We build measuring equipment for machine shops, and customers now ask for a mid-size machine to inspect gearbox housings and similar parts beside production.
Please design a bridge coordinate measuring machine for this work.

1. Measuring range: 900 mm across, 1,200 mm deep, 650 mm high.
2. Workpieces weigh up to 1,300 kg. Parts 1,000 mm wide and 600 mm high must pass between the supports and under the raised stylus.
3. Each axis travels at 300 mm/s and accelerates at 1 m/s² or more.
4. It carries our scanning head: 90 x 96 x 194 mm, 3.4 kg, with a grooved 50 mm spigot and a 4 mm locating pin. The stylus system adds up to 0.6 kg.
5. Fixtures bolt down with M12 screws on a 200 mm grid. The clamping surface is 750 to 950 mm above the floor.
6. Outside limits: 2,300 mm deep, 1,950 mm wide, 3,400 mm high. Mass without workpiece: 2,500 kg at most.
7. It stands in a measuring room at 18 to 22 °C, with some dust and floor vibration from the shop.
8. Position is read in steps of 0.5 µm or finer. Accuracy is tested to ISO 10360.
9. After an emergency stop, or a failure of mains or air, every axis stops within 60 mm and nothing drops.
10. Our control cabinet stands beside it and supplies 48 V for motors and 24 V for the rest. Compressed air is available at 6 bar, up to 100 litres a minute.
11. Volume: 200 a year. This is a premium product; accuracy comes before cost.

We have machining, grinding, lapping, welding and assembly in house. Regular suppliers cover castings, forgings, extrusions, sheet metal, mouldings, stone, technical ceramics, coatings, electronics and standard machine parts.

# The design

**What has to move, and how hard**

1. *Travel.* I add 5 mm beyond the measuring range at each end. Between buffers the axes run 911, 1,210 and 660 mm.

2. *Thrust.* My mass estimates are 21 kg for the ram with its head, 44 kg for the carriage and tower, and 150 kg for the bridge. I design for 1.2 m/s², so the longest axis needs 215 x 1.2 = 258 N, plus what its motor's own rotor takes.

**Keeping 1,300 kg still**

3. *The bridge moves, not the table.* A moving table would sweep 1,580 + 1,200 = 2,780 mm, over the 2,300 mm limit. The workpiece alone would also need 1,300 x 1.2 = 1,560 N.

4. *Base.* A granite table of 1,465 x 1,580 x 220 mm carries 35 bonded M12 inserts. It rests on four elastomer isolators on a welded steel stand. Table, guide, moving parts and workpiece come to about 3,115 kg, or 7.6 kN per isolator on average; each is rated for 12 kN.

**One guided leg**

5. *Only the right leg is guided.* Guides on both sides would fight each other as the beam warms. The left leg stands on one air pad and is free sideways.

6. *The right guide is raised.* It is granite, 170 x 120 mm, on a 90 mm wide riser. This leaves an 80 mm overhang, under which two pads hold the bridge down. It also shortens the column to 679 mm, against 912 mm for the left leg.

7. *Yaw is the price.* With the carriage far left, accelerating carriage and beam twists the bridge by about (65 x 1.14 + 62 x 0.65) x 1.2 = 137 N m. The drive pushes 178 mm beside the guide's centre and adds 258 x 0.178 = 46 N m. Side pads 470 mm apart take this as about 390 N each; the left leg and covers add somewhat more. The column is therefore 300 mm deep at the foot, with 16 mm walls. The single Y scale cannot see the remaining yaw; the controller must correct it.

8. *Left track.* A rail through the leg's shoe stops the leg after 2 mm of lift.

**A beam that bends by a micron**

9. The beam is hollow alumina, 140 x 260 mm with 14 mm walls. At mid-span it bends 640 x 1,375³ / (48 x 370,000 x 88.5 million) = 1.1 µm. Aluminium of the same section would bend over five times as much and expand about three times as much with temperature. The ram is also alumina, 80 mm square.

**Floating on 31 pads**

10. Air pads have no rolling parts to disturb a scan. At 5 bar and a 6 µm film, the 100, 80, 60 and 38 mm sizes carry 1,780, 1,130, 620 and 250 N.

11. The two top pads see about 1,650 N at worst, an estimate to be tested. The left pad is also tight: with the carriage beside it, carriage and beam put 560 + 310 = 870 N on it. About 260 N remains for the leg, the covers and tilting under acceleration, so its film is to be tested. With the left wall's preload set to 700 N at each pad, yaw brings the guide's loaded side pad to 700 + 390 = 1,090 N of its 1,130 N and leaves 310 N on the relieved one. The left leg and covers narrow both margins, so these are to be tested too.

12. The carriage floats round the beam on ten 60 mm pads. The ram runs in two collars 250 mm apart, with six 38 mm pads each. Opposing sprung pads absorb small size errors.

**Pushing without steering**

13. A long screw would pass its wobble to the bridge. I use a 16 mm steel roller on a flat rail, hung between two spring wires that yield sideways. A spring of 1,080 N on a 100:30 lever presses the rail with 3,600 N. At a friction of 0.2, it slips at 720 N.

14. The wires are drawn to 500 N. Near one end of travel, the nearer wire takes about two thirds of the thrust. At the Y motor's peak it falls to 500 - 536 x 0.66 = 146 N and stays taut.

15. One drive unit serves all axes, with a 16:96 belt. At 300 mm/s the motor turns at 2,150 rpm. Its 0.42 kg rotor, 16.5 mm in radius, then acts on the axis like another 0.42 x 0.0165² / 2 x (6 / 0.008)² = 32 kg, which the table includes.

| Axis | Needed at 1.2 m/s² | Rated thrust |
|---|---:|---:|
| Y | 296 N | 0.38 x 6 x 0.94 / 0.008 = 268 N; peak 536 N |
| X | 116 N | 0.25 x 6 x 0.94 / 0.008 = 176 N |
| Z, balanced | 64 N | 268 N |

**Holding up the ram**

16. A counterweight would add another 21 kg to the carriage. A 25 mm air cylinder lifts 463 mm² x 0.443 MPa = 205 N instead. Above the ram it would reach 2,863 + 730 = 3,593 mm, over the height limit, so it hangs inside the ram.

17. The Z motor's 1 N m brake holds 1 x 6 / 0.008 = 750 N, but the roller's grip limits this to 720 N. Both exceed the ram's weight.

18. The Z drive rides on the ram and brings heat with it. A 10 mm laminate plate separates them, and the tower is vented.

**Stopping and losing air**

19. Powered braking takes 0.3² / (2 x 1.2) = 38 mm. If the mains fail, resistors across the motors brake; I estimate 45 mm.

20. End switches trip 40 mm before the buffers, and speed there is limited to 70 mm/s. If that fails, bridge and rotor bring (215 + 32) x 0.3² / 2 = 11.1 J to an 11 J buffer. This leaves no reserve and is to be tested. When an axis passes an end switch faster than 70 mm/s, the safety relay must therefore switch in the braking resistors at once. That isn't in the model yet: there the relay gives powered braking 0.3 s first, while a coasting axis reaches the buffer in 0.04 / 0.3 = 0.13 s. With the change, 5 mm of their 45 mm would remain at the buffer, where about 300 x 5 / 45 = 33 mm/s would be left. The relay is tripped here through the controller, which also limits the speed; if the controller itself fails, the buffer stands alone. It must then take more than 11.1 J, since the motor may still push, so a larger one is needed before release.

21. A two-litre reservoir with a check valve floats the pads for about 4 s after the supply fails.

**How the pieces are made**

- Foot, column, left leg and carriage: A356 sand castings, stress relieved before milling. A billet for the foot would weigh 78 kg and leave about 24 kg. Draft, core openings and machining stock shape these parts.
- Back plate, collars, drive housings and shoe: milled 6061, because bearing and dowel positions matter.
- Pads: turned 6061, hard anodised, lapped, then grooved.
- Stand: sawn S235 tube and laser-cut plate, welded.
- Covers: folded 1.5 mm sheet, steel on the base and 5052 aluminium on moving parts. Bends need inside radii and corner reliefs.
- Tower frame: two 25 x 150 x 4 mm aluminium tubes welded to laser-cut plates.
- Bought: granite, ceramic guides, motors, belts, bearings, scales, switches, bellows, cable chains and air fittings.

**Lines that follow three axes**

Eight sockets at the rear differ in size, key or contacts. The head and X signal sockets are the weak pair: their keys have the same spacing, and only the contacts, 17 against 16, tell them apart. One of the two must get a key spacing of its own. Cables and one 8 mm air hose pass through chains in the side housing and behind the beam. Motor, head and balance lines continue through a third chain in the tower. Chains open for replacement, and motors and head unplug.

**Assembly and service**

1. Weld and coat the stand; fit feet, isolators and air supply; lower the table.
2. Join column and foot, insert the guide and pads, then lower them onto the dowelled riser. Fit the Y drive, read head and switches.
3. Join beam and left leg on the bench and lower them as one.
4. Close the carriage round the beam with the back plate; set its pads. Fit the X read head, drive and switches.
5. Fit collars, ram, balance cylinder, Z read head and tower frame.
6. Fit the Z switches and drive. On each axis, the rail wires are tightened once the drive is screwed on.
7. Fit the remaining lines and the scanning head.
8. Fit bellows and covers, then map the errors.

Bellows peel off hook-and-loop tape. Read-head gaps on X and Y are set from outside.

**Check against the brief**

1. Range: met, 901 x 1,200 x 650 mm.
2. Workpiece: passage met, about 1,110 mm wide and 670 mm high with a 60 mm stylus. Average isolator load is within rating; a workpiece far off centre and table bending under 1,300 kg are to be tested.
3. Motion: acceleration met by calculation; Y needs 247 N at 1 m/s², plus the drag of bellows and cables. Against 268 N rated this is thin, but the peak of 536 N covers the 0.3 s ramp. Speed is met, 300 mm/s. It is limited to 70 mm/s in the last 35 mm of usable travel at each end, so an axis bound for the very end must first slow over (0.3² - 0.07²) / (2 x 1.2) = 35 mm. It starts to brake about 70 mm before the end, instead of 38 mm.
4. Head and stylus: interface met; scanning performance to be tested.
5. Fixtures: met, M12 on 200 mm, at 860 mm height, between 750 and 950 mm.
6. Size and mass: met, about 2,070 x 1,750 x 3,032 mm and 2,250 kg, against 2,300 x 1,950 x 3,400 mm and 2,500 kg at most.
7. Environment: bellows, isolators and temperature sensors are fitted; their effect is to be tested.
8. Reading: met, 0.2 µm where 0.5 µm is asked. ISO 10360 accuracy is to be tested.
9. Stopping: 38 to 45 mm expected, to be tested. The Z brake holds the ram without air, by calculation. That nothing drops is missed so far: the head's magnet is fed with 24 V, and whether it holds the stylus without power is to be tested. If it lets go, the head needs a permanent magnet that the 24 V only releases, which may add to its weight. The model below doesn't have one; its release waits for the magnet's test.
10. Supplies: voltages met. Air is met by calculation: 31 x 0.9 = 28 litres a minute for pads plus 45 for lifting, 73 in all of the 100 available.
11. Processes suit 200 a year; cost is not costed.

design.py (build123d, millimetres) builds the pieces and their assembly, and ends with product, the parts list, where each made piece names the folder of its shop programs. Its other words: bodies: what moves as one, the first standing still; joins: how the copies of a body hold; joints: a tree, each at 0 in the pose drawn; stops: copies that meet at the end of a range; couples: gears, screws, belts and cables; springs: their two ends; cables: drawn only; order: each copy with the way it comes from, and how far; show: about six seconds of the product at work; slings: cloth or cord fast to two bodies; carries: the load of its use; yearly: how many are made in a year; spec: the ratings, loads, sizes and flows of such a product; drives: what moves each axis; tools: tool points with their payload. Part 1 of 5:

FILE: design.py
"""Moving-bridge coordinate measuring machine, 900 x 1200 x 650 mm, on air bearings with friction drives.

Frames: the base stands on the floor under the middle of the clamping area. Bridge and carriage have their origin on the
beam's centre line, the foot on the guide's, the ram at its top end, the ram's cap at its underside, and a drive unit on its roller's axis.
"""
import math
from collections import defaultdict, namedtuple
from contextlib import contextmanager
from functools import cache

from build123d import *


RIGHT, LEFT, REAR, FRONT, UP, DOWN = (Vector(v) for v in ((1, 0, 0), (-1, 0, 0), (0, 1, 0), (0, -1, 0), (0, 0, 1), (0, 0, -1)))
BOTH = (-1, 1)
STAND_ON, HANG = (Align.CENTER, Align.CENTER, Align.MIN), (Align.CENTER, Align.CENTER, Align.MAX)
PITCH = {2.5: 0.45, 3: 0.5, 4: 0.7, 5: 0.8, 6: 1, 8: 1.25, 10: 1.5, 12: 1.75, 16: 2, 20: 2.5}
CORE = {2.5: 2.05, 3: 2.5, 4: 3.3, 5: 4.2, 6: 5, 8: 6.8, 10: 8.5, 12: 10.2}
CLEAR = {3: 3.4, 4: 4.5, 5: 5.5, 6: 6.6, 8: 9, 10: 11, 12: 13.5}
CAP_HEAD = {3: 5.5, 4: 7, 5: 8.5, 6: 10, 8: 13, 10: 16, 12: 18}
BUTTON_HEAD = {4: 7.6, 5: 9.5, 8: 14}
WASHER = {10: (10.5, 20, 2), 12: (13, 24, 2.5)}  # bore, outside, thickness
SPACER = {3: (5.5, 6), 4: (7, 6), 8: (13, 12)}  # across flats, length of the stud
DOWEL, REAM = {5: 16, 8: 24, 12: 40}, 0.3  # diameter and length of the dowels, and the stock for a reamer
DOWEL_SLOT = 2  # the second dowel of each pair enters a slot, so much longer than wide
SHEET = 1.5  # all covers
RUN_GAP = 4  # between a moving piece and the covers that it passes


def spots(way, *points):
    """Places on a face that looks along way: a hole goes down from each, and a screw's head stands on it."""
    return [Plane(origin=p, z_dir=way).location for p in points]


def raised(places, height):
    return [p * Pos(0, 0, height) for p in places]


def within(frame, places):
    return [frame * p for p in places]


def flipped(places):
    """The same places on the face that lies against theirs."""
    return [p * Rot(180, 0, 0) for p in places]


# ---- Table
TABLE_TOP, TABLE_Y, CLAMP_X = 860, 790, 525
TABLE_LEFT, LEDGE_TOP = -665, 805
TABLE_RIGHT, TABLE_BOTTOM = 800, 640
GRID, GRID_FIRST, GRID_COUNT = 200, (-420, -650), (5, 7)
INSERT_D, INSERT_L = 20, 32
INSERT_GROOVES, RESIN, INSERT_SINK = (-22, -12), 0.05, 0.3
INSERT_SPOTS = spots(UP, *[(GRID_FIRST[0] + GRID * i, GRID_FIRST[1] + GRID * j, TABLE_TOP) for j in range(GRID_COUNT[1]) for i in range(GRID_COUNT[0])])

# ---- Stand, plinth, skirts and aprons
STAND_X, STAND_Y, PLINTH_Z = (-578, 803), 637, (8, 500)
PLINTH_SCREW_Z, PLINTH_SCREW_IN = (230, 400), 20
POST, POST_WALL, POST_R, POST_Z, POST_PLATE = 140, 6, 12, (65, 530), 20  # the stand's legs
POST_X, POST_Y = (STAND_X[0] + POST / 2, STAND_X[1] - POST / 2), STAND_Y - POST / 2
CORNERS = [Pos(POST_X[i], s * POST_Y) * Rot(0, 0, turn) for i, s, turn in ((1, 1, 0), (0, 1, 90), (0, -1, 180), (1, -1, 270))]
TIE_W, TIE_WALL, TOP_TIE, LOW_TIE = 80, 5, (405, 525), (75, 155)
TIE_X_L, TIE_Y_L, STAND_MID = POST_X[1] - POST_X[0] - POST, 2 * POST_Y - POST, sum(STAND_X) / 2
ISOLATOR_SCREWS = spots(UP, (-52, -52, 0), (52, 52, 0))
SKIRT_X, SKIRT_RIM, SKIRT_TOP, SKIRT_LOW = -695, 26, (775, 807), (390, 115)
NOSE_Y, NOSE_Z = 1000, (718, 744)
LOCK_Y, LOCK_Z, LOCK_D = (165, 680), 695, 28
SKIRT_BAR, LOW_BAR, ARM_Y, ARM_T = (10, 40, 1420), (20, 10, 700), 330, 10
SEAM_FLANGE_Z, LOW_BAR_X, LOW_BAR_Y = (132, 668), SKIRT_X + 15, (60, 290)
SKIRT_SCREWS = spots(DOWN, *[(LOW_BAR_X, s * y, SKIRT_LOW[1]) for s in BOTH for y in LOW_BAR_Y])
APRON_X, APRON_TOP, APRON_STEP, UNDER = (SKIRT_X + SKIRT_RIM + 1, CLAMP_X - 1), 803, (828, 790), (780, 503)
APRON_MID, RIB_X = sum(APRON_X) / 2, 330  # ribs
APRON_SCREWS = spots(DOWN, *[(s * RIB_X, -y, UNDER[1]) for s in BOTH for y in (680, 740)])
SERVICE_X, SERVICE_Z, SERVICE_T, SERVICE_Y = (300, 650), (100, 480), 5, POST_Y + TIE_W / 2
SERVICE_HOLE_X, SERVICE_HOLE_Z = (320, 630), (sum(LOW_TIE) / 2, sum(TOP_TIE) / 2)
SOCKETS = {"Y signal": (16, 60), "Head": (16, 240), "X signal": (16, 120), "Z signal": (16, 180), "X motor": (20, 60), "Z motor": (20, 120), "Y motor": (20, 180), "Safety": (12, 180)}
SOCKET_PITCH, PLUG_THREAD, PLUG_D, PLUG_L, PLUG_IN = {12: 1, 16: 1, 20: 1.5}, 12, 14, 30, 8
SOCKET_X, SOCKET_Z, AIR_UNIT_AT = [395 + 32 * k for k in range(len(SOCKETS))], 350, (345, 270)
AIR_OUTLET, AIR_LEAD = -3, 5  # above the air unit's middle
TANK_D, TANK_L, TANK_X, TANK_OUT, TANK_PORT_X = 110, 240, 530, 65, 80  # the reservoir behind the service plate
TRUNK, BALANCE_HOSE = 8, 6  # hoses

# ---- Side housing
HOUSING_X, HOUSING_Y, HOUSING_TOP, HOUSING_KNEE = (CLAMP_X, 950), 1020, 1140, 745
SLOT_X, SLOT_FRONT, SLOT_REAR = (550, 850), (-795, -918), 915
WALL_SCREW_Y, WALL_SCREW_Z, OUTER_SCREW_Z = 765, (898, 1076), (580, 740)
BULKHEAD_T, BULKHEAD_Z, BULKHEAD_FLANGE = 5, (545, 770, 1090), 45
BULKHEAD_BOLTS = [(600, 700), (760, 700)]
TROUGH_W, TROUGH_H, TROUGH_T = 88, 28, 2
PLEAT, Y_BELLOWS_Z, Y_BELLOWS_X, Y_BELLOWS_GAP = 18, 1117, (530, 945), 172
LEDGE_ANGLE = (20, 2, 1960)  # carries the Y bellows
DECK = (88, 85)  # closes the slot between bellows and column cover
STOP_D, STOP_L, STOP_SPOTS = 22, 28, spots(RIGHT, (HOUSING_X[1], -900, 1000)) + spots(REAR, (600, HOUSING_Y, 880))  # wired emergency stops

# ---- Where the axes stand, and how far they go (5 of overtravel at each end)
BRIDGE_Y, CARRIAGE_X, RAM_TOP = 180, -172, 2722
Y_RANGE, X_RANGE, Z_RANGE, HEAD_RANGE = (-730, 480), (-285, 626), (-545, 115), 2
BUFFER, BUFFER_D, BUFFER_STUD = 20, 25, (6, 8)  # on Z; gives 12 at most
LONG_BUFFER, LONG_STUD, LONG_STROKE = 40, (8, 10), 24  # on X and Y, as wide as long; stops the coasting bridge with 900 N
SLOW_ZONE = 40  # from an end switch to its buffer: at 1.2 m/s2, 36 of them bring 300 mm/s down to 70

# ---- Air bearings: at 5 bar and a film of 6 microns the four sizes carry 1780, 1130, 620 and 250 N, and touch at 2650, 2050, 1150 and 470 N
PAD_T, PAD_GAP, WALL = 16, 5, 16
TOP_PAD, BIG_PAD, MID_PAD, SMALL_PAD = 100, 80, 60, 38
FILM = 0.02  # 006
PAD_HOLLOW = {TOP_PAD: 0.005, BIG_PAD: 0.003, MID_PAD: 0, SMALL_PAD: 0}  # the face is a hollow cone, which the load on the ball presses flat
BALL_D, BALL_SINK, PORT_Z, TEE_OUT = 8, 2, 9, 5
SPOT_D, SPOT_DEPTH, CLIP_OUT = 10, 0.8, 4.5  # the flat for a fitting's seal, and how far a clip holds its hose off the wall
GROOVE_W, GROOVE_RING = 1, 0.8  # the ring's diameter, as a part of the pad's
GROOVE_DEPTH = {TOP_PAD: 0.025, BIG_PAD: 0.02, MID_PAD: 0.02, SMALL_PAD: 0.015}  # deeper grooves store so much air that the pad hammers
JET_D, NOZZLE_D, NOZZLE_L, NOZZLE_SINK, PASSAGE_D = 0.2, 2, 2, 0.1, 1.2  # 0.9 litres a minute
BALL_Z = PAD_T - BALL_SINK + BALL_D / 2
INNER, OUTER = PAD_T + PAD_GAP, PAD_T + PAD_GAP + WALL  # a wall's faces, from the guide
STUD_D, STUD_L, STUD_NECK, STUD_HEX, STUD_SOCKET, STUD_PILOT = 12, 28, (1.5, 3.5), 5, 6, 9
CUP_D, CUP_Z, STACK_Z = 8.2, (-0.8, 7), 3.4
Seat = namedtuple("Seat", "d at sprung fed_from")


def seat(d, point, way, tee, sprung=False, fed_from=None):
    """A pad of diameter d at a point of its guide: z looks away from the guide, x is the way of its air port.
    The last pad on a hose has an elbow in place of a tee, and says from which side it is fed."""
    return Seat(d, Plane(origin=point, z_dir=way, x_dir=tee).location, sprung, fed_from)


# ---- Y guide and guided foot
GUIDE_X, GUIDE_Z, GUIDE_W, GUIDE_H, RISER_W = 685, 990, 170, 120, 90
FOOT_L, FOOT_WALL, NUT_WELL = 580, 30, 26  # the web and the right wall are stiff, with wells for the lock nuts
Y_RING, Y_PAD_X, KEEPER_PAD_X = FOOT_L / 2 - 10, 30, 42  # one hose joins the four pads of each end
GUIDE_ENDS = (BRIDGE_Y + Y_RANGE[0] - FOOT_L / 2 - LONG_BUFFER, BRIDGE_Y + Y_RANGE[1] + FOOT_L / 2 + LONG_BUFFER)
RISER_X, RISER_H = GUIDE_X - GUIDE_W / 2 + RISER_W / 2, GUIDE_Z - GUIDE_H / 2 - TABLE_TOP
GUIDE_BOLTS, GUIDE_BOLT_SINK = spots(UP, *[(RISER_X, s * y, GUIDE_Z + GUIDE_H / 2) for s in BOTH for y in (510, 720)]), 18
RISER_DOWELS = spots(UP, *[(RISER_X, s * 615, TABLE_TOP) for s in BOTH])
FOOT_TOP, FOOT_TIP = GUIDE_H / 2 + INNER + FOOT_WALL, -GUIDE_H / 2 - INNER
FOOT_LEFT, FOOT_SIDE = -GUIDE_W / 2 - OUTER, GUIDE_W / 2 + INNER + FOOT_WALL
Y_PAD_Y = {d: Y_RING - TEE_OUT - d / 2 for d in (TOP_PAD, BIG_PAD, MID_PAD)}
KEEPER_Y, KEEPER_W = Y_PAD_Y[MID_PAD], 70
KEEPER_SCREWS = spots(DOWN, *[(FOOT_SIDE - FOOT_WALL / 2, y, 0) for y in (-24, 0, 24)])
Y_SEATS = [s for e in BOTH for s in (  # top and right are the datum; the left wall is a spring set to 700 N, and each keeper one of 400 N
    seat(BIG_PAD, (-GUIDE_W / 2, e * Y_PAD_Y[BIG_PAD], 0), LEFT, e * REAR),
    seat(TOP_PAD, (Y_PAD_X, e * Y_PAD_Y[TOP_PAD], GUIDE_H / 2), UP, e * REAR),
    seat(BIG_PAD, (GUIDE_W / 2, e * Y_PAD_Y[BIG_PAD], 0), RIGHT, e * REAR),
    seat(MID_PAD, (KEEPER_PAD_X, e * KEEPER_Y, -GUIDE_H / 2), DOWN, e * REAR, fed_from=RIGHT))]
END_PLATE_T, END_PLATE_BOLTS = 10, [(-45, 0), (45, 0)]
Y_SCALE_X, Y_SWITCH_X, Y_CLIP_X, Y_BUFFER_AT = -77, -105, -62, (-60, FOOT_TOP - FOOT_WALL / 2)
FIXTURE_HOLE, FIXTURE_WELL = 6.4, (16, 5)  # foot and carriage are bolted down for milling, with the heads sunk under the cut
FOOT_FIXTURE = spots(UP, *[(x, y, FOOT_TOP) for x in (-80, 80) for y in (-215, -70, 70, 215)])
WALL_FIXTURE = spots(RIGHT, *[(FOOT_SIDE, s * 200, z) for s in BOTH for z in (-45, 55)])  # through both walls
Y_BRACKET_SCREWS = spots(UP, *[(x, Y_BELLOWS_GAP + 10, FOOT_TOP) for x in (-60, 60)])

# ---- Beam, legs and their covers
BEAM_Z, BEAM_X, BEAM_W, BEAM_H, BEAM_WALL = 1910, (-738, 800), 140, 260, 14
CARRIAGE_L = 286
LEG_FACE = CARRIAGE_X + X_RANGE[0] - CARRIAGE_L / 2 - LONG_STROKE
COLUMN_FACE = CARRIAGE_X + X_RANGE[1] + CARRIAGE_L / 2 + LONG_STROKE
COLUMN_W, COLUMN_D, COLUMN_NECK, COLUMN_WALL, CAST_END = 150, (300, 160), 75, 16, 28  # its depth at the foot and at the beam
COLUMN_PRINTS, PRINT_D = (90, 60), 40  # where the cores of column and leg come out
COLUMN_X, COLUMN_H = COLUMN_FACE + COLUMN_W / 2, BEAM_Z - BEAM_H / 2 - GUIDE_Z - FOOT_TOP
COLUMN_BOLT, LEG_BOLT_X, BEAM_BOLT_Y = (60, 118), 35, 26
COLUMN_BOLTS = [(i * COLUMN_BOLT[0], j * COLUMN_BOLT[1]) for i in BOTH for j in (-1, 0, 1)]
COLUMN_DOWELS = spots(DOWN, *[(0, s * COLUMN_BOLT[1], 0) for s in BOTH])
TRACK_X, TRACK_W, TRACK_Z, TRACK_Y, BLOCK_W, BLOCK_D = -624, 32, (840, 852), (-750, 788), 68, 22
SHOE_Y, SHOE_W, SHOE_L, SHOE_Z = 40, 68, 72, (825, 868)
SHOE_SLOT = (TRACK_W + 4, SHOE_Z[1] - TRACK_Z[0] + 2)  # the track passes here
SHOE_SCREWS = [(i * 26.5, j * 24) for i in BOTH for j in BOTH]
SHOE_DOWELS, LEFT_PAD_X = spots(DOWN, *[(x, 0, 0) for x, _ in SHOE_SCREWS[::2]]), 5
BLOCK_SCREWS = spots(UP, *[(s * 26, 0, TRACK_Z[1] - LEDGE_TOP) for s in BOTH])
TRACK_STOP_T, TRACK_STOP_Z = 3, 12
LEG_H, LEG_TOP_W, LEG_NECK, LEG_WALL, LEG_PARTING = BEAM_Z - BEAM_H / 2 - SHOE_Z[1], 110, 66, 10, -18
LEG_X = LEG_FACE - LEG_TOP_W / 2
BEAM_SEATS = [[(x + s * out, y, -BEAM_H / 2) for s in BOTH for y in (-BEAM_BOLT_Y, 0, BEAM_BOLT_Y)] for x, out in ((LEG_X, LEG_BOLT_X), (COLUMN_X, COLUMN_BOLT[0]))]
BEAM_BOLTS = [spots(UP, *[p for p in side if p[1]]) for side in BEAM_SEATS]  # on the leg and on the column
BEAM_DOWELS = [spots(UP, *[p for p in side if not p[1]]) for side in BEAM_SEATS]  # each between two bolts
LEG_LEAN = (LEG_FACE - TRACK_X - SHOE_W / 2) / (LEG_H - LEG_NECK)
LEG_SCREWS = spots((1, 0, -LEG_LEAN), *[(SHOE_W / 2 + LEG_LEAN * z, -SHOE_Y * z / LEG_H, z) for z in (120, 440, 760)])
COVER_Y, COVER_Z, LIP_H = (-126, 275), (-195, 230), 30
CAP_X, FRAME_T = -769.5, 10
X_BELLOWS_REAR, TRAY_X, TRAY_STRIP = 180, 608, 40
LEG_COVER_LOW, LEG_COVER_TOP = (-44, -52, 100, -6), (CAP_X + 2 - TRACK_X, COVER_Y[0] + 2 - SHOE_Y, COVER_Y[1] - 2 - SHOE_Y, BEAM_Z + COVER_Z[0] - 3 - SHOE_Z[1])  # left, front, rear, height
HOOD_INNER, HOOD_CREASE, HOOD_OUTER, HOOD_STEP, HOOD_LOW = (552, -135, 85), (835, -275), (947.5, -245), (685, 735), HOUSING_TOP + 6 - BEAM_Z
HOOD_POSTS = spots(RIGHT, *[(COLUMN_W / 2, y, z) for y in (-45, 45) for z in (230, 520)])
BUNDLE_OUT, BUNDLE_PITCH, CLAMP_Z = 10, 8, (300, 450)  # six lines rise beside the column
CLAMP_SCREWS = spots(UP, *[(0, s * 31, 0) for s in BOTH])
FRAME_BOLTS = [(s * 58, t * 118) for s in BOTH for t in BOTH]
FRAME_TOP_Y, FRAME_REAR_Z, FRAME_LOW_Y = (205, 255), (-150, 180), -104
CAP_SCREWS = [(y, COVER_Z[0] + 16) for y in (-85, 225)]
X_BUFFER_AT = (-35, 188)  # near the height of the carriage's centre of mass, where a mast backs the cheek
STALK_X, STALK_OUT, STALK_D, STALK_Z, RECEIVER = -405, 30, 20, (200, 415), (66, 46, 46)
STALK_T, STALK_SOCKET = 3, 12
LEAD_Y, LEAD_Z, CLIP_X = COVER_Y[1] - SHEET - CLIP_OUT, 218, (-330, 0, 330, 660)  # the receiver's lead runs along the rear cover

# ---- Carriage and tower
CARRIAGE_Y, CARRIAGE_Z = BEAM_W / 2 + OUTER, BEAM_H / 2 + OUTER
X_PAD_X, X_PAD_Z = 100, 85
X_SEATS = [s for e in BOTH for s in (  # the ram tips the carriage forward, onto the fixed pads at the lower front and upper rear
    seat(MID_PAD, (e * X_PAD_X, BEAM_W / 2, -X_PAD_Z), REAR, e * RIGHT, sprung=True),
    seat(MID_PAD, (e * X_PAD_X, 0, -BEAM_H / 2), DOWN, e * RIGHT, sprung=True),
    seat(MID_PAD, (e * X_PAD_X, -BEAM_W / 2, -X_PAD_Z), FRONT, e * RIGHT),
    seat(MID_PAD, (e * X_PAD_X, 0, BEAM_H / 2), UP, e * RIGHT, fed_from=FRONT))] + [
    seat(MID_PAD, (0, BEAM_W / 2, X_PAD_Z), REAR, RIGHT), seat(MID_PAD, (0, -BEAM_W / 2, X_PAD_Z), FRONT, RIGHT, sprung=True, fed_from=UP)]
BACK_SCREWS = spots(REAR, *[(x, CARRIAGE_Y - WALL, s * (CARRIAGE_Z - 7.5)) for s in BOTH for x in (-120, -45, 45, 120)])
BACK_DOWELS = spots(REAR, *[(s * 82, CARRIAGE_Y - WALL, s * (CARRIAGE_Z - WALL / 2)) for s in BOTH])
WEB_FIXTURE = spots(FRONT, *[(s * x, -CARRIAGE_Y, z) for s in BOTH for x, z in ((75, -112), (124, -55), (25, 125), (50, 190))])
FLANGE_FIXTURE = spots(UP, *[(s * x, y, CARRIAGE_Z) for s in BOTH for x in (25, 62) for y in (-45, 55)])  # through both flanges
X_RING, X_CLIP_Z = X_PAD_X + MID_PAD / 2 + TEE_OUT, 65
RAM_Y, RAM_W, RAM_L, RAM_WALL, RAM_BOLT = -200, 80, 980, 8, 33
BREAK_T = 10  # a plate of laminate keeps the Z drive's heat out of the ram
CAP_Z = RAM_TOP + BREAK_T
COLLAR_H, COLLAR_EAR, COLLAR_BOLT_X = 50, 100, 89
UPSTAND_W, UPSTAND_TOP = 2 * COLLAR_EAR + 8, CAP_Z + Z_RANGE[0] - BUFFER - BEAM_Z
COLLAR_Z = (UPSTAND_TOP - COLLAR_H / 2 - 250, UPSTAND_TOP - COLLAR_H / 2)
COLLAR_BACK = -CARRIAGE_Y - RAM_Y
COLLAR_SCREWS = spots(FRONT, *[(i * COLLAR_BOLT_X, COLLAR_BACK, j * 15) for i in BOTH for j in BOTH])
COLLAR_DOWELS = spots(FRONT, *[(s * COLLAR_BOLT_X, COLLAR_BACK, 0) for s in BOTH])
Z_BUFFER_SPOT = spots(UP, (-44, RAM_W / 2 + INNER + WALL / 2, COLLAR_H / 2))
FLOOR_Z, FLOOR_ARM_X, FLOOR_ARM_W, FLOOR_ARM_Y, FLOOR_ARM_Z = COVER_Z[0] + 2, 124, 24, (-170, -205), (-95, -130)  # two arms hold the tower's floor
FLOOR_ARMS = [Pos(s * FLOOR_ARM_X, 0) for s in BOTH]
FLOOR_ARM_SCREWS, FLOOR_SCREW = spots(FRONT, (0, -CARRIAGE_Y, -103), (0, -CARRIAGE_Y, -116)), spots(DOWN, (0, -192, FLOOR_Z))
Z_SCALE_Y, X_SCALE_Z, X_READER_X = 29, 30, -99
CHEEK_T = 3
X_BUFFER_POSTS = [round(s * (end - CARRIAGE_X - x) - CARRIAGE_L / 2 - CHEEK_T - LONG_BUFFER) for s, end, x in zip(BOTH, BEAM_X, X_RANGE)]
CHEEK_SCREWS = [(-CARRIAGE_Y + 9, -130), (-CARRIAGE_Y + 9, 40), (-40, CARRIAGE_Z - 8), (50, CARRIAGE_Z - 8)]
TOWER_TOP, TOWER_FRONT, TOWER_SEAM, TOWER_REAR = 3030 - BEAM_Z, -315, 16, 160
TOWER_X, TOWER_LOW = CARRIAGE_L / 2 + SHEET, COVER_Z[1] + RUN_GAP
TOWER_FLARE = (384, 265, 250)  # height where it starts, how far back it reaches, height where it ends
BEAK_Z, BEAK_HALF, BEAK_OUT = 58, 115, 105
TOWER_SCREW_Z = (267, 676, 1085)
VENT, VENT_Z = (180, 6), [low + 14 * k for low in (420, 990) for k in range(6)]  # in the tower's back
MAST, MAST_Y, MAST_WALL, BASE_T, CROWN_T = (25, 150), 10, 4, 10, 12  # the ram's weight and the rail's pull lean them by 0.1
MAST_X, MAST_Z = (CARRIAGE_L - MAST[0]) / 2, (CARRIAGE_Z + BASE_T, TOWER_TOP - SHEET - CROWN_T)
BASE_SCREWS = spots(UP, (0, -70, CARRIAGE_Z), *[(s * 100, y, CARRIAGE_Z) for s in BOTH for y in (-70, 66)])
CROWN_STEM = 35
ROOF_SCREWS = spots(UP, (0, -160, TOWER_TOP), (-90, 0, TOWER_TOP), (90, 0, TOWER_TOP))
REGULATOR_AT, FEED_HOLE = (-55, 68), (-20, 128)

# ---- Ram, head and stylus
RAM_CAP_T, RAM_CAP_X, HANGER_Y, HANGER_T, HANGER_LOW = 16, 55, 112, 12, -75
HANGER_LEFT, HANGER_TOP = -50, BEAM_Z + MAST_Z[1] - BUFFER - Z_RANGE[1] - CAP_Z
RAM_SCREWS = [(i * RAM_BOLT, j * RAM_BOLT) for i in BOTH for j in BOTH]
HANGER_SCREWS = spots(REAR, *[(x, HANGER_Y, RAM_CAP_T / 2) for x in (-40, 0, 40)])
HANGER_DOWELS = spots(REAR, *[(s * 20, HANGER_Y, RAM_CAP_T / 2) for s in BOTH])
CAP_WAY_X, CAP_WAY_D = 23, PLUG_D + 1  # holes for the head's plug and the balance hose
CYLINDER_BORE, CYLINDER_D, CYLINDER_L, PISTON_Z = 25, 29, 730, -577  # lifts 205 N at 4.4 bar
ADAPTER_T, SPIGOT_D, SPIGOT_H, HEAD_PIN, HEAD_PIN_D = 16, 50, 15, (34, 16), 4
WEDGE_R, WEDGE_Z, WEDGE_LIFT = 21, 7, 0.5  # the root of the spigot's vee; four cone points meet its upper flank and draw the head up
CONE_L, CONE_TIP = 20, 0.75  # ISO 4027 M6
HEAD_W, HEAD_D, HEAD_H = 90, 96, 194
HEAD_TOP = -RAM_L - ADAPTER_T
PLATE_D, PLATE_T, PLATE_Z, CUBE, STYLUS_L, TIP_D = 69, 11, -HEAD_H - 7, 32, 60, 6

# ---- Drive unit: x along the rail, y toward the wall that carries it, z along the roller
# The spring's 1080 N press the rail on the roller with 3600 N. Dry, at a friction of 0.2, that carries 720 N: near three times
# what the bridge needs at 1.2 m/s2, and what the ram weighs. The roller's two bearings stand one each side of the rail.
# The rail hangs between two spring wires drawn to 500 N. It passes thrust only: across, it gives way with 20 N/mm at each end.
RAIL_T, RAIL_H, RAIL_Z, RAIL_SOFT = 5, 16, -13, 12
WIRE_D, WIRE_M, WIRE_FREE, WIRE_THREADS, WIRE_END = 2.2, 2.5, 65, (10, 8), 3  # threads for the nut and in the rail
ANCHOR, ANCHOR_SLOT, ANCHOR_HOLE = (44, 14, 12), (18, 8), 6  # a spanner turns the wire's nut in the slot; the screws have room to line the rail up
ANCHOR_SCREWS, RAIL_SHORT = spots(UP, *[(s * 15, 0, 0) for s in BOTH]), ANCHOR[2] + WIRE_FREE
WIRE_L = RAIL_SHORT + WIRE_THREADS[1] - WIRE_END
MAIN_BEARING, IDLER = (12, 32, 10, 18.4), (12, 32, 15, 25)  # 6201 and track roller NATV 12: bore, outside, width, inner ring
RACE_D, RACE_W = 17.2, 3
ROLLER_D, ROLLER_Z, SHAFT_TOP, SHAFT_FILLET, FLAT_Z, FLAT_DEPTH = 16, (RAIL_Z - 15, RAIL_Z + 15), 57, 0.6, 37, 1
JOURNAL_D, SHAFT_D = MAIN_BEARING[0] + 0.01, MAIN_BEARING[0] - 0.02  # m5 in the bearings, and a slip fit in the pulley
BEARING_Z = (ROLLER_Z[0] - MAIN_BEARING[2], ROLLER_Z[1])
BLOCK_LOW, BLOCK_H, BLOCK_X, BLOCK_Y, EAR_X, EAR_T, MOUNT_Y = BEARING_Z[0] - 3, 33, (-42, 62), -22, (-65, 85), 14, 50
SHOULDER_D, SPACER_D, END_FLOAT = 26, (27, 31.8), 0.2
RAIL_Y, IDLER_Y = (ROLLER_D + RAIL_T) / 2, ROLLER_D / 2 + RAIL_T + IDLER[1] / 2
LEVER_T, LEVER_X, LEVER_Y, PIVOT_X, PIVOT_D, PIVOT_L, SPRING_X = 26, (-41, 86), (16, 49), -30, 10, 50, 70
JAW_W, JAW_Y = LEVER_T + 0.4, 5  # the housing's slot for rail and lever
SPRING_D, SPRING_WIRE, SPRING_L, SPRING_FREE, SPRING_COILS = 22.5, 4.5, 31, 35.5, 3
DRIVE_SCREWS = spots(FRONT, *[(x, MOUNT_Y, z) for x in (EAR_X[0] + 8, EAR_X[1] - 8) for z in (BLOCK_LOW + 7.5, 20)])
DRIVE_DOWELS = spots(FRONT, *[(x, MOUNT_Y, 8) for x in (EAR_X[0] + 8, EAR_X[1] - 8)])  # they keep the roller square to the travel
PLATE_SCREWS = spots(UP, *[(x, y, BLOCK_H) for x, y in ((-30, -12), (-12, 34), (52, -12), (52, 34))])
MOTOR_AT, MOTOR_D, MOTOR_SHAFT, MOTOR_PILOT, BELT_TAKE_UP = (112, -27), 56, 8, 25, 3
MOTOR_PLATE_X, MOTOR_PLATE_Y, MOTOR_PLATE_T = (-51, 141), (-58, 48), 5
GUARD_POSTS, GUARD_LIFT = spots(UP, (68, -14, MOTOR_PLATE_T), (75, 25, MOTOR_PLATE_T)), 25
MOTOR_L = {"Y": 130, "X": 105, "Z": 155}
MOTOR_SOCKETS = {**{axis: spots(DOWN, (0, 18, -MOTOR_L[axis]))[0] for axis in "YX"}, "Z": spots(REAR, (0, MOTOR_D / 2 - 3, 15 - MOTOR_L["Z"]))[0]}
MOTOR_SCREWS = spots(UP, *[(i * 14.5, j * 14.5, 0) for i in BOTH for j in BOTH])
BELT_PITCH, TEETH, BELT_W, BELT_T, BELT_Z, SET_SCREW_Z = 3, (16, 96), 9, 0.8, 47, 42
PULLEY_R = [n * BELT_PITCH / (2 * math.pi) - BELT_T / 2 for n in TEETH]
Y_DRIVE = Plane(origin=(FOOT_SIDE + MOUNT_Y, -120, 5), x_dir=REAR, z_dir=UP).location  # on the foot
X_DRIVE = Plane(origin=(65, CARRIAGE_Y + MOUNT_Y, -10), x_dir=LEFT, z_dir=UP).location  # on the carriage
Z_DRIVE = Plane(origin=(-RAIL_Z, HANGER_Y + HANGER_T + MOUNT_Y, 10), x_dir=UP, z_dir=RIGHT).location  # on the ram's cap

# ---- Scales, switches, boards, air and chains
SCALE_W, SCALE_T, READER, READER_RIDE, READER_HOLES, READER_SLOT = 12, 3, (36, 14, 15), 4.5, 9, 3
SCALE_OVER = 30  # beyond each end of the range
READER_SCREWS, READER_WALL = spots(UP, *[(s * 14, -34, 0) for s in BOTH]), {"Y": INNER + FOOT_WALL, "X": OUTER}
SLIDE_W, SLIDE_T, SLIDE_Z, SLIDE_SLOT = 30, 3, 66, (12, 32)  # a slide carries the read head, and is clamped outside the wall
READER_WINDOW, BRACKET_T = ((-34, 34), (-22, 11)), 2
Z_READER_Z, Z_READER_SCREWS = 58, spots(UP, *[(69, y, COLLAR_H / 2) for y in (-8, 6)])
SWITCH, SWITCH_NOSE, Z_SWITCH_X, Z_SWITCH_Y = (29, 26, 12), 24, HANGER_LEFT - 29, -205
SWITCH_SCREWS = spots(UP, *[(0, s * 8.5, 0) for s in BOTH])
BOARD, BOARD_T, BOARD_LIFT = (76, 56), 1.6, 8
BOARD_SCREWS = spots(UP, *[(i * (BOARD[0] / 2 - 4), j * (BOARD[1] / 2 - 4), 0) for i in BOTH for j in BOTH])
BOARD_PLUGS = {"trunk": (0, 20), "reader": (0, -21), "switch 1": (-22, -21), "switch 2": (22, -21), "spare": (0, -4), "thermistor": (30, 14)}
THERMISTOR_D, THERMISTOR_H, THERMISTOR_AT = 10, 5, (-10, -48)  # bonded to the frame below its board, out of the board's heat
MANIFOLD, SENSOR_D, SENSOR_L = (90, 20, 16), 14, 30
SENSOR_PORT = spots(FRONT, (25, -MANIFOLD[1] / 2, MANIFOLD[2] / 2))  # for the pressure switch on the carriage
MANIFOLD_PORTS = {"Column": {-30: TRUNK, -18: 4, 0: 4, 18: 4, 30: TRUNK}, "Carriage": {-30: TRUNK, -20: BALANCE_HOSE, **{x: 4 for x in range(-10, 31, 10)}}}  # place: hose
MANIFOLD_SCREWS = spots(UP, *[(s * 40, 0, 0) for s in BOTH])
REGULATOR_SCREWS = spots(UP, *[(s * 23, 0, 0) for s in BOTH])
CHAIN_H, CHAIN_WALL, CHAIN_PIN, TONGUE, TONGUE_T, SHELF_T = 22, 1.5, (6, 13), 25, 4, 4
CHAINS = {"Y": (76, 120, 420, 380), "X": (54, 140, 330, 156), "Z": (34, 40, 66, 283)}  # width, bend radius, fixed run, moving run
Y_CHAIN_X, X_CHAIN_Y, Z_CHAIN_X = 868, 245, 99
Y_CHAIN_END, X_CHAIN_END, Z_CHAIN_END = -75, 40, 70  # the moving ends

# ---- On the table
HOLDER_AT, HOLDER_TURN, HOLDER_BASE, PILLAR, PILLAR_AT = (-263, -445), -10, (116, 140, 42), (48, 44, 132), (-24, -12)
SPHERE_D, STEM_L, PILLAR_BEVEL = 30, 68, 16
KNOB_D, KNOB_H, KNOB_SPOT = 26, 45, spots(UP, (-49, 55, HOLDER_BASE[2]))
CONSOLE_AT, CONSOLE_TURN, CONSOLE, CONSOLE_FOOT = (100, 245), -43, (330, 220, 68), (16, 5)

# ---- Frames
FOOT = Pos(GUIDE_X, BRIDGE_Y, GUIDE_Z)
COLUMN = FOOT * Pos(COLUMN_X - GUIDE_X, 0, FOOT_TOP)
BRIDGE = Pos(0, BRIDGE_Y, BEAM_Z)
LEG = Pos(TRACK_X, BRIDGE_Y + SHOE_Y, SHOE_Z[1])
CARRIAGE = BRIDGE * Pos(CARRIAGE_X, 0, 0)
COLLARS = [CARRIAGE * Pos(0, RAM_Y, z) for z in COLLAR_Z]
RAM = Pos(CARRIAGE_X, BRIDGE_Y + RAM_Y, RAM_TOP)
CAP = RAM * Pos(0, 0, BREAK_T)
HEAD = RAM * Pos(0, 0, HEAD_TOP)
HOLDER = Pos(*HOLDER_AT, TABLE_TOP) * Rot(0, 0, HOLDER_TURN)
DRIVES = {"Y": FOOT * Y_DRIVE, "X": CARRIAGE * X_DRIVE, "Z": CAP * Z_DRIVE}
TROUGH_FLOOR = BULKHEAD_Z[0] + BULKHEAD_T + TROUGH_T


def frame_at(origin, x, z):
    return Plane(origin=origin, x_dir=x, z_dir=z).location


def seen_from(frame, places):
    """Places of the machine, in a piece's own frame."""
    return within(frame.inverse(), places)


def anchor_places(axis, ends):
    """Where the two anchors of a drive rail stand, on plates at these two coordinates along the axis."""
    unit, i = DRIVES[axis], "XYZ".index(axis)
    way = tuple(Plane(unit).x_dir)[i]
    near, far = sorted((end - tuple(unit.position)[i]) * way for end in ends)
    return [unit * Pos(x, RAIL_Y, RAIL_Z) * Rot(0, turn, 0) for x, turn in ((near, 90), (far, -90))]


RAIL_ENDS = {"Y": GUIDE_ENDS, "X": BEAM_X, "Z": (BEAM_Z + MAST_Z[0], BEAM_Z + MAST_Z[1])}
ANCHORS = {axis: anchor_places(axis, ends) for axis, ends in RAIL_ENDS.items()}
READERS = {"Y": FOOT * frame_at((Y_SCALE_X, 0, GUIDE_H / 2), FRONT, UP), "X": CARRIAGE * frame_at((X_READER_X, BEAM_W / 2, X_SCALE_Z), LEFT, REAR),
           "Z": COLLARS[0] * frame_at((RAM_W / 2, Z_SCALE_Y, Z_READER_Z), DOWN, RIGHT)}
READER_SEATS = {axis: READERS[axis] * Pos(0, 0, wall) for axis, wall in READER_WALL.items()}
# Each switch trips where the slow zone begins; none stands where the buffer's stroke could reach it
SWITCHES = {"Y": [FOOT * frame_at((Y_SWITCH_X, e * (FOOT_L / 2 - SWITCH_NOSE), FOOT_TOP), e * REAR, UP) for e in BOTH],
            "X": [CARRIAGE * frame_at((e * (CARRIAGE_L / 2 - SWITCH_NOSE), -40, -CARRIAGE_Z), e * RIGHT, DOWN) for e in BOTH],
            "Z": [CARRIAGE * frame_at((Z_SWITCH_X, WALL - CARRIAGE_Y, UPSTAND_TOP + BUFFER + HANGER_LOW + SLOW_ZONE), RIGHT, REAR),  # sees the hanger pass
                  CARRIAGE * frame_at((CROWN_STEM, Z_SWITCH_Y, MAST_Z[1] + CROWN_T / 2), DOWN, RIGHT)]}  # looks down on the ram's cap
BOARDS = {"Y": COLUMN * frame_at((-COLUMN_W / 2, 0, 300), FRONT, LEFT), "X": CARRIAGE * frame_at((-92, CARRIAGE_Y, 112), LEFT, REAR),
          "Z": CARRIAGE * frame_at((92, -CARRIAGE_Y, 125), RIGHT, FRONT)}
MANIFOLDS = {"Column": COLUMN * frame_at((-COLUMN_W / 2, 0, 110), FRONT, LEFT), "Carriage": CARRIAGE * frame_at((66, CARRIAGE_Y, 138), LEFT, REAR)}
CLAMPS = [COLUMN * frame_at((COLUMN_W / 2, 0, z), DOWN, RIGHT) for z in CLAMP_Z]
REGULATOR = CARRIAGE * Pos(*REGULATOR_AT, MAST_Z[0])
CHAIN_AT = {"Y": frame_at((Y_CHAIN_X, BRIDGE_Y + Y_CHAIN_END - CHAINS["Y"][3], TROUGH_FLOOR + CHAIN_H / 2 + CHAINS["Y"][1]), REAR, UP),
            "X": CARRIAGE * Pos(X_CHAIN_END - CHAINS["X"][3], X_CHAIN_Y, COVER_Z[0] + SHEET + CHAIN_H / 2 + CHAINS["X"][1]),
            "Z": CAP * frame_at((Z_CHAIN_X, HANGER_Y - CHAIN_H / 2 + CHAINS["Z"][1], Z_CHAIN_END - CHAINS["Z"][3]), UP, FRONT)}


def chain_end(axis, moving):
    """Where an end bracket lies on its seat, in the frame of its cable chain."""
    _, radius, *runs = CHAINS[axis]
    return Pos(runs[moving], 0, BOTH[moving] * radius - CHAIN_H / 2)


def chain_screws(axis):
    return spots(UP, *[(TONGUE - 8, s * CHAINS[axis][0] / 4, 0) for s in BOTH])


def chain_spots(axis, moving):
    return within(CHAIN_AT[axis] * chain_end(axis, moving), chain_screws(axis))


Y_SHELF_SCREWS = spots(RIGHT, *[(FOOT_SIDE, Y_CHAIN_END + 14, z) for z in (-68, -50)])
X_SHELF_SCREWS = spots(REAR, *[(X_CHAIN_END + x, CARRIAGE_Y, 66) for x in (4, 24)])
Y_SHELF_TOP = (CHAIN_AT["Y"].position.Z + CHAINS["Y"][1] - CHAIN_H / 2) - GUIDE_Z
X_SHELF_TOP = (CHAIN_AT["X"].position.Z + CHAINS["X"][1] - CHAIN_H / 2) - BEAM_Z
_, Z_TAB_Y, Z_TAB_Z = chain_spots("Z", False)[0].position - CARRIAGE.position
TRAY_SCREWS = spots(DOWN, *[(x, COVER_Y[1] - 34, COVER_Z[0]) for x in (-520, 520)])
STALK_SCREWS = spots(REAR, *[(STALK_X + s * 14, COVER_Y[1], STALK_Z[0] - 28) for s in BOTH])
GROMMET_HOLE, GROMMET_Z = 10, STALK_Z[0] - 60
COVER_GROMMET, STALK_GROMMET = spots(REAR, (STALK_X, COVER_Y[1], GROMMET_Z)), spots(DOWN, (STALK_X, COVER_Y[1] + STALK_OUT, STALK_Z[0] - STALK_T))
TROUGH_SCREWS = spots(UP, *[(Y_CHAIN_X + i * 22, j * (TABLE_Y - 25), TROUGH_FLOOR) for i in BOTH for j in BOTH])
PILLAR_SCREWS = spots(DOWN, *[(PILLAR_AT[0] + s * 14, PILLAR_AT[1], 0) for s in BOTH])
STEM = Pos(PILLAR[0] / 2 - PILLAR_BEVEL / 2, 0, PILLAR[2] - PILLAR_BEVEL / 2) * Rot(0, 45, 0)


def z_seats(tee):
    """The six pads of a collar: the two at the rear first."""
    half = RAM_W / 2
    return [seat(SMALL_PAD, (-half / 2, half, 0), REAR, tee, fed_from=RIGHT), seat(SMALL_PAD, (half / 2, half, 0), REAR, tee), seat(SMALL_PAD, (half, 0, 0), RIGHT, tee),
            *[seat(SMALL_PAD, (s * half / 2, -half, 0), FRONT, tee, sprung=True) for s in (1, -1)], seat(SMALL_PAD, (-half, 0, 0), LEFT, tee, sprung=True)]


def stud_spots(seats, *ways):
    """Where the studs of these pads leave the outer face of their wall."""
    return [s.at * Pos(0, 0, OUTER) for s in seats if any(Plane(s.at).z_dir.dot(w) > 0.9 for w in ways)]


# ======== Features
def block(x, y, z, mode=Mode.ADD):
    """A box between two values on each axis."""
    with Locations((min(x), min(y), min(z))):
        Box(abs(x[1] - x[0]), abs(y[1] - y[0]), abs(z[1] - z[0]), align=Align.MIN, mode=mode)


def span(size, middle=0):
    return middle - size / 2, middle + size / 2


def disc(d, z0, z1, at=(0, 0), mode=Mode.ADD):
    with Locations((*at, min(z0, z1))):
        Cylinder(d / 2, abs(z1 - z0), align=STAND_ON, mode=mode)


def drilled(places, d, depth):
    with Locations(*places):
        Cylinder(d / 2, depth, align=HANG, mode=Mode.SUBTRACT)


def tapped(places, m, depth):
    """A blind thread, with the tap drill three pitches deeper."""
    drilled(places, m, depth)
    drilled(places, CORE[m], depth + 3 * PITCH[m])


def dowel_holes(places, d):
    """Blind H7 holes for half a dowel, with the drill a little deeper than the reamer."""
    drilled(places, d, DOWEL[d] / 2 + 1)
    drilled(places, d - REAM, DOWEL[d] / 2 + 3)


def counterbored(places, m, depth, sink):
    drilled(places, CLEAR[m], depth)
    drilled(places, CAP_HEAD[m] + (1.5 if m == 5 else 1 if m < 8 else 2), sink)


def slotted(places, d, travel, depth):
    """Slots along the x of each place."""
    for place in places:
        with BuildSketch(Plane(place)) as slot:
            SlotCenterToCenter(travel, d)
        extrude(slot.sketch, -depth, mode=Mode.SUBTRACT)


def slot_place(pair):
    """The second place of a pair of dowels, with its x toward the first."""
    first, second = pair
    return frame_at(second.position, first.position - second.position, Plane(second).z_dir)


def dowel_slot(pair, d, depth=None):
    """As wide as the dowel, and for half its length unless a depth is given. It sets the angle, and leaves the pair's distance free."""
    slotted([slot_place(pair)], d, DOWEL_SLOT, depth or DOWEL[d] / 2 + 1)


def dowel_seats(pair, d):
    """A blind hole and a slot, for two dowels that are pressed into the other piece."""
    dowel_holes(pair[:1], d)
    dowel_slot(pair, d)


def outline(points, plane=Plane.XY, radius=0):
    """A sketch with straight sides. A point may give the radius of its corner as a third value."""
    with BuildSketch(plane) as sketch:
        with BuildLine():
            Polyline(*[p[:2] for p in points], close=True)
        make_face()
        for p in points:
            if r := p[2] if len(p) > 2 else radius:
                fillet(sketch.vertices().sort_by_distance((p[0], p[1], 0))[0], r)
    return sketch.sketch


def rounded(x, y, radius, plane=Plane.XY):
    return outline([(x[0], y[0]), (x[1], y[0]), (x[1], y[1]), (x[0], y[1])], plane, radius)


def turned(*profile):
    """Revolves (radius, z) points about Z."""
    revolve(outline(profile, Plane.XZ), Axis.Z)


def hexagon(flats, z0, z1, mode=Mode.ADD):
    with BuildSketch(Plane.XY.offset(z0)) as sketch:
        RegularPolygon(flats / 2, 6, major_radius=False)
    extrude(sketch.sketch, z1 - z0, mode=mode)


def tube(w, h, wall, radius, z0, z1):
    extrude(rounded(span(w), span(h), radius, Plane.XY.offset(z0)), z1 - z0, dir=UP)
    extrude(rounded(span(w - 2 * wall), span(h - 2 * wall), max(radius - wall, 0), Plane.XY.offset(z0)), z1 - z0, dir=UP, mode=Mode.SUBTRACT)


def flange(a, b, way, width, ends=(0, 0)):
    """A rectangular panel on the edge from a to b, which stops short of the edge's two ends."""
    along = (Vector(b) - Vector(a)).normalized()
    a, b = Vector(a) + along * ends[0], Vector(b) - along * ends[1]
    return [a, b, b + way * width, a + way * width]


def strip(profile, across):
    """Panels along a profile of (y, z) points, each between the same two values of x."""
    return [[(across[0], *a), (across[1], *a), (across[1], *b), (across[0], *b)] for a, b in zip(profile, profile[1:])]


def folded(thickness, outside, *panels, radius=None):
    """Folded sheet. Each panel lists the corners of its outer face; the first looks toward outside, and every other
    begins with the two points by which it hangs on an edge of an earlier one."""
    radius = radius or thickness
    panels = [[Vector(p) for p in panel] for panel in panels]
    sides = [list(zip(p, p[1:] + p[:1])) for p in panels]
    turns = [sum((a.cross(b) for a, b in s), Vector()).normalized() for s in sides]
    inward = [[n.cross(b - a).normalized() for a, b in s] for n, s in zip(turns, sides)]
    normals, setbacks, bends = [turns[0] * math.copysign(1, turns[0].dot(Vector(outside)))], [[0] * len(p) for p in panels], []
    for k, panel in enumerate(panels[1:], 1):
        on_edge = lambda a, b: all((p - a).length + (p - b).length - (b - a).length < 1e-6 for p in panel[:2])
        parent, edge = next((i, j) for i in range(k) for j, side in enumerate(sides[i]) if on_edge(*side))
        leaving, going = -inward[parent][edge], inward[k][0]
        angle, pivot = leaving.get_angle(going), leaving.cross(going).normalized()
        convex = going.dot(normals[parent]) < 0
        setbacks[parent][edge] = setbacks[k][0] = (radius + thickness * convex) * math.tan(math.radians(angle) / 2)
        normals.append(normals[parent].rotate(Axis((0, 0, 0), pivot), angle))
        bends.append((parent, edge, k, angle, pivot, convex))
    for k, panel in enumerate(panels):
        for j, corner in enumerate(list(panel)):
            a, b, c = inward[k][j - 1], inward[k][j], inward[k][j - 1].dot(inward[k][j])
            panel[j] = corner + (a * (setbacks[k][j - 1] - c * setbacks[k][j]) + b * (setbacks[k][j] - c * setbacks[k][j - 1])) / (1 - c * c)
    solids = [Solid.extrude(Face(Wire.make_polygon(p)), n * -thickness) for p, n in zip(panels, normals)]
    for parent, edge, k, angle, pivot, convex in bends:
        start, n = panels[parent][edge], normals[parent]
        reach = [sorted((p - start).dot(pivot) for p in pair) for pair in ((start, panels[parent][(edge + 1) % len(panels[parent])]), panels[k][:2])]
        a, b = start + pivot * max(r[0] for r in reach), start + pivot * min(r[1] for r in reach)
        section = Face(Wire.make_polygon([a, b, b - n * thickness, a - n * thickness]))
        solids.append(Solid.revolve(section, angle, Axis(a + n * (-radius - thickness if convex else radius), pivot)))
    return solids[0].fuse(*solids[1:], tol=1e-5).clean()


def threads(places, m, depth, pitch=None, male=False):
    return [{"male": male, "d": m, "pitch": pitch or PITCH[m], "from": tuple(p.position), "to": tuple((p * Pos(0, 0, -depth)).position)} for p in places]


# ======== Covers of the base
def plinth_screws(way, middle, face, half):
    """The four screws of a plinth panel that looks along way."""
    along = UP.cross(way)
    return spots(way, *[Vector(middle) + way * face + along * s * (half - PLINTH_SCREW_IN) + UP * z for s in BOTH for z in PLINTH_SCREW_Z])


def plinth_panel(half, screws_half):
    """A panel in front of the plane y = 0, stiffened along the floor."""
    low, top = PLINTH_Z
    with BuildPart() as panel:
        add(folded(SHEET, FRONT, [(-half, -SHEET, low), (half, -SHEET, low), (half, -SHEET, top), (-half, -SHEET, top)],
                   flange((-half, -SHEET, low), (half, -SHEET, low), REAR, 16, (18, 18))))
        drilled(plinth_screws(FRONT, (0, 0, 0), SHEET, screws_half), CLEAR[5], SHEET)
    return panel.part


def make_plinth_front():
    half = (STAND_X[1] - STAND_X[0]) / 2
    return plinth_panel(half + SHEET, half)


def make_plinth_side():
    return plinth_panel(STAND_Y - 0.5, STAND_Y)


def make_plinth_rear():
    with BuildPart() as panel:
        add(make_plinth_front())
        window = (STAND_MID - SERVICE_X[1] + 10, STAND_MID - SERVICE_X[0] - 5)
        extrude(rounded(window, (LOW_TIE[1] + 15, TOP_TIE[0] - 15), 10, Plane.XZ), SHEET, mode=Mode.SUBTRACT)  # service window
    return panel.part


def make_front_skirt():
    seam, reliefs, (low, high) = 1, (2, 3.5, 4.5, 3, 3, 2), SEAM_FLANGE_Z
    rim = [(0, -y, z) for y, z in ((seam, SKIRT_TOP[1]), SKIRT_TOP, (NOSE_Y, NOSE_Z[1] + 2), (NOSE_Y, NOSE_Z[0] - 2), SKIRT_LOW, (seam, SKIRT_LOW[1]))]
    edge = [(0, -y, z) for y, z in ((seam, low - 2), (seam + 4, low - 2), (seam + 4, low), (seam, low), (seam, high), (seam + 4, high), (seam + 4, high + 2), (seam, high + 2))]
    with BuildPart() as skirt:  # the seam's flange stands between the stand's two bars
        add(folded(SHEET, LEFT, rim + edge, *[flange(a, b, RIGHT, SKIRT_RIM, reliefs[k:k + 2]) for k, (a, b) in enumerate(zip(rim, rim[1:]))], flange(*edge[3:5], RIGHT, SKIRT_RIM)))
        drilled(spots(LEFT, *[(0, -y, LOCK_Z) for y in LOCK_Y]), CLEAR[8], SHEET)
        drilled(within(Pos(-SKIRT_X, 0), SKIRT_SCREWS[:2]), CLEAR[5], SHEET)
    return skirt.part


def make_rear_skirt():
    with BuildPart() as skirt:
        add(make_front_skirt())
        mirror(about=Plane.XZ, mode=Mode.REPLACE)
    return skirt.part

def make_apron():
    profile = [(-TABLE_Y - 2, APRON_TOP), (-APRON_STEP[0], APRON_TOP), (-APRON_STEP[0], APRON_STEP[1]), (-NOSE_Y + 3, NOSE_Z[1]), (-NOSE_Y + 3, NOSE_Z[0]),
               (-UNDER[0], UNDER[1]), (-STAND_Y - 4, UNDER[1])]
    with BuildPart() as apron:
        add(folded(SHEET, UP, *strip(profile, span(APRON_X[1] - APRON_X[0]))))
        drilled(APRON_SCREWS, CLEAR[5], SHEET)
    return apron.part


def wall_screws(side):
    """The screws of the housing's inner (0) or outer (1) wall."""
    return spots((LEFT, RIGHT)[side], *[(HOUSING_X[side], s * WALL_SCREW_Y, z) for s in BOTH for z in (WALL_SCREW_Z, OUTER_SCREW_Z)[side]])


def make_housing_inner_wall():
    x, gap = HOUSING_X[0], TABLE_Y + 1
    half = [(HOUSING_Y, HOUSING_TOP), (HOUSING_Y, HOUSING_KNEE), (gap + 4, UNDER[1] + gap + 4 - UNDER[0]), (gap, UNDER[1] + gap + 4 - UNDER[0]), (gap, TABLE_TOP + 1)]
    face = [(x, y, z) for y, z in half] + [(x, -y, z) for y, z in half[::-1]]
    with BuildPart() as wall:
        add(folded(SHEET, LEFT, face, flange((x, SLOT_FRONT[0] + 0.5, HOUSING_TOP), (x, SLOT_REAR - 0.5, HOUSING_TOP), RIGHT, SLOT_X[0] - x)))
        drilled(wall_screws(0), CLEAR[5], SHEET)
    return wall.part


def housing_outer_wall(side, slot_end):
    """One half of the wall, with its part of the lid and of the floor."""
    x = HOUSING_X[1]
    face = [(x, side * y, z) for y, z in ((0, HOUSING_TOP), (HOUSING_Y, HOUSING_TOP), (HOUSING_Y, HOUSING_KNEE), UNDER, (0, UNDER[1]))]
    with BuildPart() as wall:
        add(folded(SHEET, RIGHT, face, flange(face[0], (x, slot_end - side * 0.5, HOUSING_TOP), LEFT, x - SLOT_X[1]),
                   flange(face[-1], (x, side * (STAND_Y + 3), UNDER[1]), LEFT, x - STAND_X[1] - 4)))
        drilled([p for p in wall_screws(1) if p.position.Y * side > 0], CLEAR[5], SHEET)
        if side < 0:
            drilled(STOP_SPOTS[:1], STOP_D + 0.4, SHEET)
    return wall.part


def make_front_outer_wall():
    return housing_outer_wall(-1, SLOT_FRONT[1])


def make_rear_outer_wall():
    return housing_outer_wall(1, SLOT_REAR)


def housing_end(side, slot_edge):
    """One end of the housing: its face, undercut and floor, and a lid that reaches to the slot's edge."""
    y, inside = side * HOUSING_Y, (HOUSING_X[0] + SHEET, HOUSING_X[1] - SHEET)
    face, *below = strip([(y, HOUSING_TOP), (y, HOUSING_KNEE), (side * UNDER[0], UNDER[1]), (side * (STAND_Y + 4), UNDER[1])], inside)
    lid = [(inside[0], y), (inside[1], y), (inside[1], slot_edge[0][1]), *slot_edge[1:], (inside[0], slot_edge[-1][1])]
    with BuildPart() as end:
        add(folded(SHEET, side * REAR, face, *below, [(*p, HOUSING_TOP) for p in lid]))
        if side > 0:
            drilled(STOP_SPOTS[1:], STOP_D + 0.4, SHEET)
    return end.part


def make_housing_front():
    return housing_end(-1, [(HOUSING_X[1], SLOT_FRONT[1]), (SLOT_X[1], SLOT_FRONT[1]), (SLOT_X[0], SLOT_FRONT[0])])


def make_housing_rear():
    return housing_end(1, [(HOUSING_X[1], SLOT_REAR)])


def bellows(length, pleats, section):
    """Pleated fabric along X between two end frames; section(depth, thickness) is one fold, that far under the crests."""
    frame, fabric = 2, 1.5
    pitch = (length - 2 * frame) / (2 * pleats)
    with BuildPart() as cover:
        folds = [outline(section((PLEAT - fabric) * (1 - k % 2), fabric), Plane.YZ.offset(frame + k * pitch)) for k in range(2 * pleats + 1)]
        loft(folds, ruled=True)
        for x in (0, length - frame):
            extrude(outline(section(0, PLEAT), Plane.YZ.offset(x)), frame, dir=RIGHT)
    return cover.part


def flat_fold(depth, thickness):
    half = (Y_BELLOWS_X[1] - Y_BELLOWS_X[0]) / 2
    return [(-half, PLEAT - depth), (-half, PLEAT - depth - thickness), (half, PLEAT - depth - thickness), (half, PLEAT - depth)]


def angle_fold(depth, thickness):
    front, top, low = COVER_Y[0] + 2 + depth, COVER_Z[1] - 2 - depth, COVER_Z[0] + SHEET
    return [(front, low), (front + thickness, low), (front + thickness, top - thickness), (X_BELLOWS_REAR, top - thickness), (X_BELLOWS_REAR, top), (front, top)]


def make_front_bellows():
    return bellows(HOUSING_Y - SHEET + BRIDGE_Y - Y_BELLOWS_GAP, 54, flat_fold)


def make_rear_bellows():
    return bellows(HOUSING_Y - SHEET - BRIDGE_Y - Y_BELLOWS_GAP, 48, flat_fold)


def make_left_bellows():
    return bellows(CARRIAGE_X - CARRIAGE_L / 2 - CHEEK_T - BEAM_X[0], 36, angle_fold)


def make_right_bellows():
    return bellows(BEAM_X[1] - CARRIAGE_X - CARRIAGE_L / 2 - CHEEK_T, 42, angle_fold)


# ======== Covers of the bridge
FRAME_X = (BEAM_X[0] - FRAME_T / 2, BEAM_X[1] + FRAME_T / 2)


def frame_screws(x):
    """The screws in the top, rear and bottom edges of the end frame at x, on the outside of the beam's covers."""
    return (spots(UP, *[(x, y, COVER_Z[1]) for y in FRAME_TOP_Y]), spots(REAR, *[(x, COVER_Y[1], z) for z in FRAME_REAR_Z]), spots(DOWN, (x, FRAME_LOW_Y, COVER_Z[0])))


def make_beam_tray():
    front, z, ends = COVER_Y[0], COVER_Z[0], (BEAM_X[0] - FRAME_T, BEAM_X[1] + FRAME_T)
    neck, rear = front + TRAY_STRIP, COVER_Y[1] - 4
    floor = [(ends[0], front), (ends[1], front), (ends[1], neck), (TRAY_X, neck), (TRAY_X, rear), (-TRAY_X, rear), (-TRAY_X, neck), (ends[0], neck)]
    with BuildPart() as tray:
        add(folded(SHEET, DOWN, [(*p, z) for p in floor], flange((ends[0], front, z), (ends[1], front, z), UP, LIP_H)))
        drilled([p for x in FRAME_X for p in frame_screws(x)[2]], CLEAR[4], SHEET)
        drilled(TRAY_SCREWS + seen_from(BRIDGE, chain_spots("X", False)), 5.4, SHEET)  # for M4 clinch nuts
    return tray.part


def make_beam_rear_cover():
    rear, top, low, ends = COVER_Y[1], COVER_Z[1], COVER_Z[0] - SHEET, (BEAM_X[0] - FRAME_T, BEAM_X[1] + FRAME_T)
    step, ledge = X_BELLOWS_REAR + 2, top - 2 - PLEAT
    back, roof = strip([(rear, low), (rear, top), (step, top)], ends)
    with BuildPart() as cover:  # a ledge carries the rear edge of the bellows
        add(folded(SHEET, REAR, back, roof, *strip([(step, top), (step, ledge), (step - 16, ledge)], (BEAM_X[0] + 2, BEAM_X[1] - 2)),
                   flange((-TRAY_X, rear, low), (TRAY_X, rear, low), FRONT, 46)))
        drilled([p for x in FRAME_X for side in frame_screws(x)[:2] for p in side] + raised(TRAY_SCREWS, SHEET), CLEAR[4], SHEET)
        drilled(STALK_SCREWS, 5.4, SHEET)
        nut = seen_from(BRIDGE, chain_spots("X", False))[1].position
        extrude(rounded(span(14, nut.X), (step, nut.Y + 6), 3, Plane.XY.offset(low)), SHEET, dir=UP, mode=Mode.SUBTRACT)  # clears the tray's clinch nuts
        drilled(COVER_GROMMET, GROMMET_HOLE, SHEET)
    return cover.part


def make_beam_end_cap():
    y, z = (COVER_Y[0] - SHEET, COVER_Y[1] + SHEET), (COVER_Z[0] - SHEET, COVER_Z[1] + SHEET)
    face = [(CAP_X, y[0], z[0]), (CAP_X, y[0], z[1]), (CAP_X, y[1], z[1]), (CAP_X, y[1], z[0])]
    deep = BEAM_X[0] - CAP_X
    with BuildPart() as cap:
        add(folded(SHEET, LEFT, face, flange(*face[0:2], RIGHT, deep, (0, 1.8)), flange(*face[1:3], RIGHT, deep, (1.8, 1.8)), flange(*face[2:4], RIGHT, deep - FRAME_T, (1.8, 0))))
        drilled(spots(LEFT, *[(CAP_X, *p) for p in CAP_SCREWS]) + raised(frame_screws(FRAME_X[0])[0], SHEET), CLEAR[4], SHEET)
    return cap.part
